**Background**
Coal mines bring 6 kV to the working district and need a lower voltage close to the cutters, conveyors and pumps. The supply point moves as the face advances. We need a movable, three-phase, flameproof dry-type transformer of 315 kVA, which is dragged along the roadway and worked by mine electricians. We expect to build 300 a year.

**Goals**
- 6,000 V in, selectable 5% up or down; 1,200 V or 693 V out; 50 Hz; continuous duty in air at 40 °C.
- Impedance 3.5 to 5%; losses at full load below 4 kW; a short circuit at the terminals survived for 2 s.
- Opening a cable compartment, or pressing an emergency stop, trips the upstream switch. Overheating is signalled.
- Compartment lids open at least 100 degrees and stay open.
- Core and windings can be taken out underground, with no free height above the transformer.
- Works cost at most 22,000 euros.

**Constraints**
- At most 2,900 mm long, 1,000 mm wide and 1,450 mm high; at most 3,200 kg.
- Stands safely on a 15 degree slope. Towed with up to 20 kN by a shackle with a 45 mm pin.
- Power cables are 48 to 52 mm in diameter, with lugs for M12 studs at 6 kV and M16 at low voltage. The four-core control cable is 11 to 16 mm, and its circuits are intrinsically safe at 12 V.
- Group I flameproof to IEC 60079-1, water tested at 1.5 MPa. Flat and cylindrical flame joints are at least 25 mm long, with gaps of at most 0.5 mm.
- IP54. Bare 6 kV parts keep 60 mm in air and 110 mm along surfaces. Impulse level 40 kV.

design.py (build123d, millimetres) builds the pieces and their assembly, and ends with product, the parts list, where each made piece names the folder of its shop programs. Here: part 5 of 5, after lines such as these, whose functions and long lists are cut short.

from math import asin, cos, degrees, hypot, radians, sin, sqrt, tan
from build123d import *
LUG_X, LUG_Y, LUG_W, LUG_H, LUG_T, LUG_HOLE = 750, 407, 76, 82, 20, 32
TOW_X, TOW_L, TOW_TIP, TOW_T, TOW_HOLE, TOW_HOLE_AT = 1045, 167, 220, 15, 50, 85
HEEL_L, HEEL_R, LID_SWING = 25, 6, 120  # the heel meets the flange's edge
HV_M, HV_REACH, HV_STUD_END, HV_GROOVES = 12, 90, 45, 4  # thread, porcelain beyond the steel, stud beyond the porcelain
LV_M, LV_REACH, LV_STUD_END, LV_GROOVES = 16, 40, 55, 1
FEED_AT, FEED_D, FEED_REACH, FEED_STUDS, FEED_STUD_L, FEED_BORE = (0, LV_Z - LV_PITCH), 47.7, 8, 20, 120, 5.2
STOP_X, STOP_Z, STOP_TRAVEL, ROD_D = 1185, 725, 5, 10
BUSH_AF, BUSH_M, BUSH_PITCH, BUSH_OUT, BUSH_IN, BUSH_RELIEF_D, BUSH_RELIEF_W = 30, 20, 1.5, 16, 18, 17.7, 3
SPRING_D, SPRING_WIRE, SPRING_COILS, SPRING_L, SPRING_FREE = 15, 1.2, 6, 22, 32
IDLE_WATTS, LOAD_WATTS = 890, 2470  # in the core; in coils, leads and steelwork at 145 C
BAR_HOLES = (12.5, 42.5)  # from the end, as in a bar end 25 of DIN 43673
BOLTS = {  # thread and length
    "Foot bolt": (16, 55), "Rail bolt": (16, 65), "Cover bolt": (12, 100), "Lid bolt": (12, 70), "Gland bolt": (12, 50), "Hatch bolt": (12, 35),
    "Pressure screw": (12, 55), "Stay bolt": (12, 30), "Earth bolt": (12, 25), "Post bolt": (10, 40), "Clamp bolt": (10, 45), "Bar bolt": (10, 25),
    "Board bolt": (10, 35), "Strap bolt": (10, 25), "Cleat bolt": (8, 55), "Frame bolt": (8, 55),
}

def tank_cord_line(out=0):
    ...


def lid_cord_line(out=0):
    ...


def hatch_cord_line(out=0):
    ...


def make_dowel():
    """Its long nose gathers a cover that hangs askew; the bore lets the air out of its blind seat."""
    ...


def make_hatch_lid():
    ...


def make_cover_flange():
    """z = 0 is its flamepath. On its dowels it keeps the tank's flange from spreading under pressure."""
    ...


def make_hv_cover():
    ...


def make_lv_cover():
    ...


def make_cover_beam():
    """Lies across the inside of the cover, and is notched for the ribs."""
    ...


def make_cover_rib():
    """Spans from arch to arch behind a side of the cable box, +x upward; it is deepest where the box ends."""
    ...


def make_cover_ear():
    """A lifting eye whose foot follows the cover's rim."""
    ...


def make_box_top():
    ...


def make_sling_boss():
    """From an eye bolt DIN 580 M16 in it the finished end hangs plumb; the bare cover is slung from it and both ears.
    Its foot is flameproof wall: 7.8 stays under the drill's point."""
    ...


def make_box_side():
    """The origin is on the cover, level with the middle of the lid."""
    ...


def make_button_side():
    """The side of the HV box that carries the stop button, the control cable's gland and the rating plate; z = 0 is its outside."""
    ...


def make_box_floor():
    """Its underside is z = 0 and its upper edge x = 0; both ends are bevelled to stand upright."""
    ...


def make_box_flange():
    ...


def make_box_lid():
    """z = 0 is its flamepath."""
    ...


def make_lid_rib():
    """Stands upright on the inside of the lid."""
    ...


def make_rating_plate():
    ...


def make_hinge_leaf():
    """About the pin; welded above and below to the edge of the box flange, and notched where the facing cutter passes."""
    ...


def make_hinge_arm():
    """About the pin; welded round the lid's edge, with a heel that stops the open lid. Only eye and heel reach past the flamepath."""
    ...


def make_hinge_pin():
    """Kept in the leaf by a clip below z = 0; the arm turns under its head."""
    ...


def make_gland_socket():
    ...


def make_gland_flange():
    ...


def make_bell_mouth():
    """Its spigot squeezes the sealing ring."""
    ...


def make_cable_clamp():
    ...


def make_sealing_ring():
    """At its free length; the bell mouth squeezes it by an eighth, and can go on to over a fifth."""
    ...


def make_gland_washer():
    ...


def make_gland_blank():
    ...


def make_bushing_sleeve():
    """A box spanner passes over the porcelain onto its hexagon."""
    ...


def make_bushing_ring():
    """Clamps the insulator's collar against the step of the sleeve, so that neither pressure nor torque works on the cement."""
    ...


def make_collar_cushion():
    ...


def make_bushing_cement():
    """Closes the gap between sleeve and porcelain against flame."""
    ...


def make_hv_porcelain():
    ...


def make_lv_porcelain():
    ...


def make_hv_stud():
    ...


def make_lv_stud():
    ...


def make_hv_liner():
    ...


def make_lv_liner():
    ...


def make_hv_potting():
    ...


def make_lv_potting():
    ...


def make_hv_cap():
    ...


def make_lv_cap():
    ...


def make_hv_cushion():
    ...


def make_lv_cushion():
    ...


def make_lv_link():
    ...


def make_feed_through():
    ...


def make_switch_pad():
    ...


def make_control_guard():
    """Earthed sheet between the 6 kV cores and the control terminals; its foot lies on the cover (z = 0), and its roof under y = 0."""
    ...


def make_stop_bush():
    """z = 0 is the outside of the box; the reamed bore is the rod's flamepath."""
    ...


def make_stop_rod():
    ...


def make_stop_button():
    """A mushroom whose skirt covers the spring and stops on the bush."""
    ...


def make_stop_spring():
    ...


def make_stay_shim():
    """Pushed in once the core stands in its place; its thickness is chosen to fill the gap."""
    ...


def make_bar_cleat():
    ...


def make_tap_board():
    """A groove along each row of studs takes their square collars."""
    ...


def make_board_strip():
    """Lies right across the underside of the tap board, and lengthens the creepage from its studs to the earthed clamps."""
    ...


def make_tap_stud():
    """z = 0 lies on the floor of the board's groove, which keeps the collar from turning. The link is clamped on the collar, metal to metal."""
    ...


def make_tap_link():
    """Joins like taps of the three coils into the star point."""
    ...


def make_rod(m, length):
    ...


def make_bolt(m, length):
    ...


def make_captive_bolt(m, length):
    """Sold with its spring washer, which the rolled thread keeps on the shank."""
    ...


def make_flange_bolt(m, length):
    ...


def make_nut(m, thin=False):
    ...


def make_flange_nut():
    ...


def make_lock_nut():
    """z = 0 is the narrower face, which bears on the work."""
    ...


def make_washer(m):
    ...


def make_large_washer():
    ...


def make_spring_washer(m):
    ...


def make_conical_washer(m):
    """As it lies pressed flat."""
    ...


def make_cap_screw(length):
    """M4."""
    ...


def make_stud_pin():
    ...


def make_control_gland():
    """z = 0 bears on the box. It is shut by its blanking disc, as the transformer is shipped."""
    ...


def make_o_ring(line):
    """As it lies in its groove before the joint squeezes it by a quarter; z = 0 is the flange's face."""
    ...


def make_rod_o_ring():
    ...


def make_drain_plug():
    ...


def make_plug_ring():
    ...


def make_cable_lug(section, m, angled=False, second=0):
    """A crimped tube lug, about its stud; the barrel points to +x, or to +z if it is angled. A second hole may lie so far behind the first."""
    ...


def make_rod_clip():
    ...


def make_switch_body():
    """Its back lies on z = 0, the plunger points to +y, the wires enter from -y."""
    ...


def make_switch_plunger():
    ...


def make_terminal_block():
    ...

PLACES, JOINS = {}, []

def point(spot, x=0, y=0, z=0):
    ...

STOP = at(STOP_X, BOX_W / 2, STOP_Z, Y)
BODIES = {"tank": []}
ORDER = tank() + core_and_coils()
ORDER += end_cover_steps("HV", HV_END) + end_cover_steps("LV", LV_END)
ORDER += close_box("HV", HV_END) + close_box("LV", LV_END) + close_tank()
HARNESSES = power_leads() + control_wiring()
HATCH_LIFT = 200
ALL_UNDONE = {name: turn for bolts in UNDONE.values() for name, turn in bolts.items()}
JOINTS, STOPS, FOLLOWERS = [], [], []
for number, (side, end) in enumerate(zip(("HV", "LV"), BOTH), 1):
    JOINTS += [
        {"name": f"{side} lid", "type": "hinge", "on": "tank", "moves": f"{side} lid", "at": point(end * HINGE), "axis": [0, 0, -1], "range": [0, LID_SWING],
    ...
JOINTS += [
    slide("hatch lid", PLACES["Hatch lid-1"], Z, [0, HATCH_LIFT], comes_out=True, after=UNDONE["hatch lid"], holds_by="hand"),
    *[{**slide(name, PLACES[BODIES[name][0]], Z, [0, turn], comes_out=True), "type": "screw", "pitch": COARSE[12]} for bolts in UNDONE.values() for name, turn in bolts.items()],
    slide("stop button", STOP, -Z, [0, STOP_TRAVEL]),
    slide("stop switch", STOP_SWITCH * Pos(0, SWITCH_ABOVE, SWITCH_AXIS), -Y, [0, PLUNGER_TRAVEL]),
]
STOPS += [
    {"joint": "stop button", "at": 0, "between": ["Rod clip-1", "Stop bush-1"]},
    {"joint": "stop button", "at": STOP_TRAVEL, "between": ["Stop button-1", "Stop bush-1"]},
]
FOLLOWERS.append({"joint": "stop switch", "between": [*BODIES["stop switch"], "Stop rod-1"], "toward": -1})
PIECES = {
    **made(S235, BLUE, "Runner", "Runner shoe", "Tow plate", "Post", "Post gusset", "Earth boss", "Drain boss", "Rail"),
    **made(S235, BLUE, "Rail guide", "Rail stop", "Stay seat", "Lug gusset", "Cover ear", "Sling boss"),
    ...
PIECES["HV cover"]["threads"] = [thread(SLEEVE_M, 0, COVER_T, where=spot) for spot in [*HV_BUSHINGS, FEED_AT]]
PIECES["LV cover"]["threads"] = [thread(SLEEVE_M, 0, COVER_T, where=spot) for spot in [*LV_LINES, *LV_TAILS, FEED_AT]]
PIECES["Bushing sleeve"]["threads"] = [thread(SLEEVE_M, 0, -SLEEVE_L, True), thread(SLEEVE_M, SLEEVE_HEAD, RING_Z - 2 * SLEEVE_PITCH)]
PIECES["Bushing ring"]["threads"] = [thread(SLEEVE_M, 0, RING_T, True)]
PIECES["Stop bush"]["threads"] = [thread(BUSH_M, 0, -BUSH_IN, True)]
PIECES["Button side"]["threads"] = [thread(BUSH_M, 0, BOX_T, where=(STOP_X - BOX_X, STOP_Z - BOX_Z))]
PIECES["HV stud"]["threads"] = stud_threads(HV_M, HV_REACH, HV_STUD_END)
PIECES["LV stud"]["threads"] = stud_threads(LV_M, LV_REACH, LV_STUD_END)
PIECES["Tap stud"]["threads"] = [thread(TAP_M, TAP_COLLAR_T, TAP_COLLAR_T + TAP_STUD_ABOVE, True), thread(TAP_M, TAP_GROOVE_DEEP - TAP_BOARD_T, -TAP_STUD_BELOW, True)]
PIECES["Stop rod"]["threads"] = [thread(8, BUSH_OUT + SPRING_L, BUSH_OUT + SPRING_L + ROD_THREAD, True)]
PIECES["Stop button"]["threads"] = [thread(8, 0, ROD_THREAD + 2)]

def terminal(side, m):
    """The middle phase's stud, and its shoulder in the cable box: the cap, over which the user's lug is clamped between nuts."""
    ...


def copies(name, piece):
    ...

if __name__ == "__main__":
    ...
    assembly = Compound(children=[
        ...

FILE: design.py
        *copies("Bar cleat", make_bar_cleat()),  # Bar cleat
        *copies("Bar lug", make_cable_lug(70, 10, second=BAR_HOLES[1] - BAR_HOLES[0])),  # Bar lug
        *copies("Tap board", make_tap_board()),  # Tap board
        *copies("Board strip", make_board_strip()),  # Board strip
        *copies("Tap stud", make_tap_stud()),  # Tap stud
        *copies("Brass washer M10", make_washer(10)),  # Brass washer M10
        *copies("Thin brass nut M10", make_nut(10, thin=True)),  # Thin brass nut M10
        *copies("Tap lug", make_cable_lug(16, 10, angled=True)),  # Tap lug
        *copies("Brass nut M10", make_nut(10)),  # Brass nut M10
        *copies("Tap link", make_tap_link()),  # Tap link
        *copies("Board bolt", make_bolt(*BOLTS["Board bolt"])),  # Board bolt
        *copies("Rail bolt", make_bolt(*BOLTS["Rail bolt"])),  # Rail bolt
        *copies("Stay shim", make_stay_shim()),  # Stay shim
        *copies("Large washer M12", make_large_washer()),  # Large washer M12
        *copies("Spring washer M12", make_spring_washer(12)),  # Spring washer M12
        *copies("Stay bolt", make_bolt(*BOLTS["Stay bolt"])),  # Stay bolt
        *copies("Cover flange", make_cover_flange()),  # Cover flange
        *copies("HV cover", make_hv_cover()),  # HV cover
        *copies("Cover beam", make_cover_beam()),  # Cover beam
        *copies("Cover rib", make_cover_rib()),  # Cover rib
        *copies("Cover ear", make_cover_ear()),  # Cover ear
        *copies("Box side", make_box_side()),  # Box side
        *copies("Button side", make_button_side()),  # Button side
        *copies("Box top", make_box_top()),  # Box top
        *copies("Sling boss", make_sling_boss()),  # Sling boss
        *copies("Box floor", make_box_floor()),  # Box floor
        *copies("Gland socket", make_gland_socket()),  # Gland socket
        *copies("Gland flange", make_gland_flange()),  # Gland flange
        *copies("Box flange", make_box_flange()),  # Box flange
        *copies("Switch pad", make_switch_pad()),  # Switch pad
        *copies("Hinge leaf", make_hinge_leaf()),  # Hinge leaf
        *copies("Stop bush", make_stop_bush()),  # Stop bush
        *copies("Bushing sleeve", make_bushing_sleeve()),  # Bushing sleeve
        *copies("Collar cushion", make_collar_cushion()),  # Collar cushion
        *copies("Bushing ring", make_bushing_ring()),  # Bushing ring
        *copies("Bushing cement", make_bushing_cement()),  # Bushing cement
        *copies("HV porcelain", make_hv_porcelain()),  # HV porcelain
        *copies("HV stud", make_hv_stud()),  # HV stud
        *copies("Stud pin", make_stud_pin()),  # Stud pin
        *copies("HV liner", make_hv_liner()),  # HV liner
        *copies("HV potting", make_hv_potting()),  # HV potting
        *copies("HV cushion", make_hv_cushion()),  # HV cushion
        *copies("HV cap", make_hv_cap()),  # HV cap
        *copies("Thin brass nut M12", make_nut(12, thin=True)),  # Thin brass nut M12
        *copies("Feed through", make_feed_through()),  # Feed through
        *copies("Control stud", make_rod(5, FEED_STUD_L)),  # Control stud
        *copies("Brass nut M5", make_nut(5)),  # Brass nut M5
        *copies("Lock nut", make_lock_nut()),  # Lock nut
        *copies("Brass washer M12", make_washer(12)),  # Brass washer M12
        *copies("HV lug", make_cable_lug(16, HV_M, angled=True)),  # HV lug
        *copies("Conical washer M12", make_conical_washer(12)),  # Conical washer M12
        *copies("Brass nut M12", make_nut(12)),  # Brass nut M12
        *copies("Earth bolt", make_bolt(*BOLTS["Earth bolt"])),  # Earth bolt
        *copies("Switch body", make_switch_body()),  # Switch body
        *copies("Switch plunger", make_switch_plunger()),  # Switch plunger
        *copies("Screw M4x40", make_cap_screw(40)),  # Screw M4x40
        *copies("Stop rod", make_stop_rod()),  # Stop rod
        *copies("Rod O-ring", make_rod_o_ring()),  # Rod O-ring
        *copies("Rod clip", make_rod_clip()),  # Rod clip
        *copies("Stop spring", make_stop_spring()),  # Stop spring
        *copies("Stop button", make_stop_button()),  # Stop button
        *copies("Terminal block", make_terminal_block()),  # Terminal block
        *copies("Control gland", make_control_gland()),  # Control gland
        *copies("Control guard", make_control_guard()),  # Control guard
        *copies("Screw M4x12", make_cap_screw(12)),  # Screw M4x12
        *copies("Dowel", make_dowel()),  # Dowel
        *copies("Cover O-ring", make_o_ring(tank_cord_line)),  # Cover O-ring
        *copies("Cover bolt", make_flange_bolt(*BOLTS["Cover bolt"])),  # Cover bolt
        *copies("Cover nut M12", make_flange_nut()),  # Cover nut M12
        *copies("LV cover", make_lv_cover()),  # LV cover
        *copies("LV porcelain", make_lv_porcelain()),  # LV porcelain
        *copies("LV stud", make_lv_stud()),  # LV stud
        *copies("LV liner", make_lv_liner()),  # LV liner
        *copies("LV potting", make_lv_potting()),  # LV potting
        *copies("LV cushion", make_lv_cushion()),  # LV cushion
        *copies("LV cap", make_lv_cap()),  # LV cap
        *copies("Thin brass nut M16", make_nut(16, thin=True)),  # Thin brass nut M16
        *copies("Brass washer M16", make_washer(16)),  # Brass washer M16
        *copies("LV lug", make_cable_lug(70, LV_M, angled=True)),  # LV lug
        *copies("Conical washer M16", make_conical_washer(16)),  # Conical washer M16
        *copies("Brass nut M16", make_nut(16)),  # Brass nut M16
        *copies("LV link", make_lv_link()),  # LV link
        *copies("Sealing ring", make_sealing_ring()),  # Sealing ring
        *copies("Gland blank", make_gland_blank()),  # Gland blank
        *copies("Gland washer", make_gland_washer()),  # Gland washer
        *copies("Bell mouth", make_bell_mouth()),  # Bell mouth
        *copies("Cable clamp", make_cable_clamp()),  # Cable clamp
        *copies("Clamp bolt", make_bolt(*BOLTS["Clamp bolt"])),  # Clamp bolt
        *copies("Gland bolt", make_bolt(*BOLTS["Gland bolt"])),  # Gland bolt
        *copies("Lid O-ring", make_o_ring(lid_cord_line)),  # Lid O-ring
        *copies("Box lid", make_box_lid()),  # Box lid
        *copies("Lid rib", make_lid_rib()),  # Lid rib
        *copies("Hinge arm", make_hinge_arm()),  # Hinge arm
        *copies("Rating plate", make_rating_plate()),  # Rating plate
        *copies("Screw M4x6", make_cap_screw(6)),  # Screw M4x6
        *copies("Hinge pin", make_hinge_pin()),  # Hinge pin
        *copies("Lid bolt", make_captive_bolt(*BOLTS["Lid bolt"])),  # Lid bolt
        *copies("Nut M12", make_nut(12)),  # Nut M12
        *copies("Hatch O-ring", make_o_ring(hatch_cord_line)),  # Hatch O-ring
        *copies("Hatch lid", make_hatch_lid()),  # Hatch lid
        *copies("Hatch bolt", make_captive_bolt(*BOLTS["Hatch bolt"])),  # Hatch bolt
        *copies("Plug ring", make_plug_ring()),  # Plug ring
        *copies("Drain plug", make_drain_plug()),  # Drain plug
    ])

    product = {
        "name": "Mining flameproof dry-type transformer, 315 kVA",
        "yearly": 300,
        "pieces": PIECES,
        "bodies": BODIES,
        "joins": JOINS,
        "joints": JOINTS,
        "stops": STOPS,
        "followers": FOLLOWERS,
        "springs": [{"copy": "Stop spring-1", "from": ["tank", point(STOP, z=BUSH_OUT)], "to": ["stop button", point(STOP, z=BUSH_OUT + SPRING_L)]}],
        "harnesses": HARNESSES,
        "order": ORDER,
        "show": [
            {"move": {"stop button": STOP_TRAVEL}, "seconds": 0.3},
            {"move": {"stop button": 0, **ALL_UNDONE}, "seconds": 0.8},
            {"move": {"HV lid": LID_SWING, "LV lid": LID_SWING, "hatch lid": HATCH_LIFT}, "seconds": 2.3},
            {"move": {"HV lid": 0, "LV lid": 0, "hatch lid": 0}, "seconds": 2},
            {"move": dict.fromkeys(ALL_UNDONE, 0), "seconds": 0.7},
        ],
        "spec": {
            "size": [2632, 891, 1277], "grams": 2850000,
            "volts": 6000, "amps": 30.3, "hz": 50, "ka": 6.6, "bil_kv": 40, "watts_lost": IDLE_WATTS + LOAD_WATTS, "cooling": "ANAN", "ip": "IP54",
            "mates": [terminal("HV", HV_M), terminal("LV", LV_M), ["Earth bolt-3", "stud M12"], ["LV bar b-1", "bar end 25"]],
            "loads": [
                {"in": "Roof-1", "bar": 15},  # the water test of the flameproof shell
                {"in": "Box top-1", "bar": 15},  # and of a cable box
                {"on": "Lifting lug-1", "newtons": 14000, "way": [0, 0, 1], "at": point(PLACES["Lifting lug-1"], 0, LUG_HOLE / 2, LUG_T / 2)},  # half the weight
                {"on": "Tow plate-1", "newtons": 20000, "way": [1, 0, 0], "at": point(PLACES["Tow plate-1"], TOW_HOLE_AT + TOW_HOLE / 2, 0, TOW_T / 2)},  # dragged over rock
            ],
        },
    }
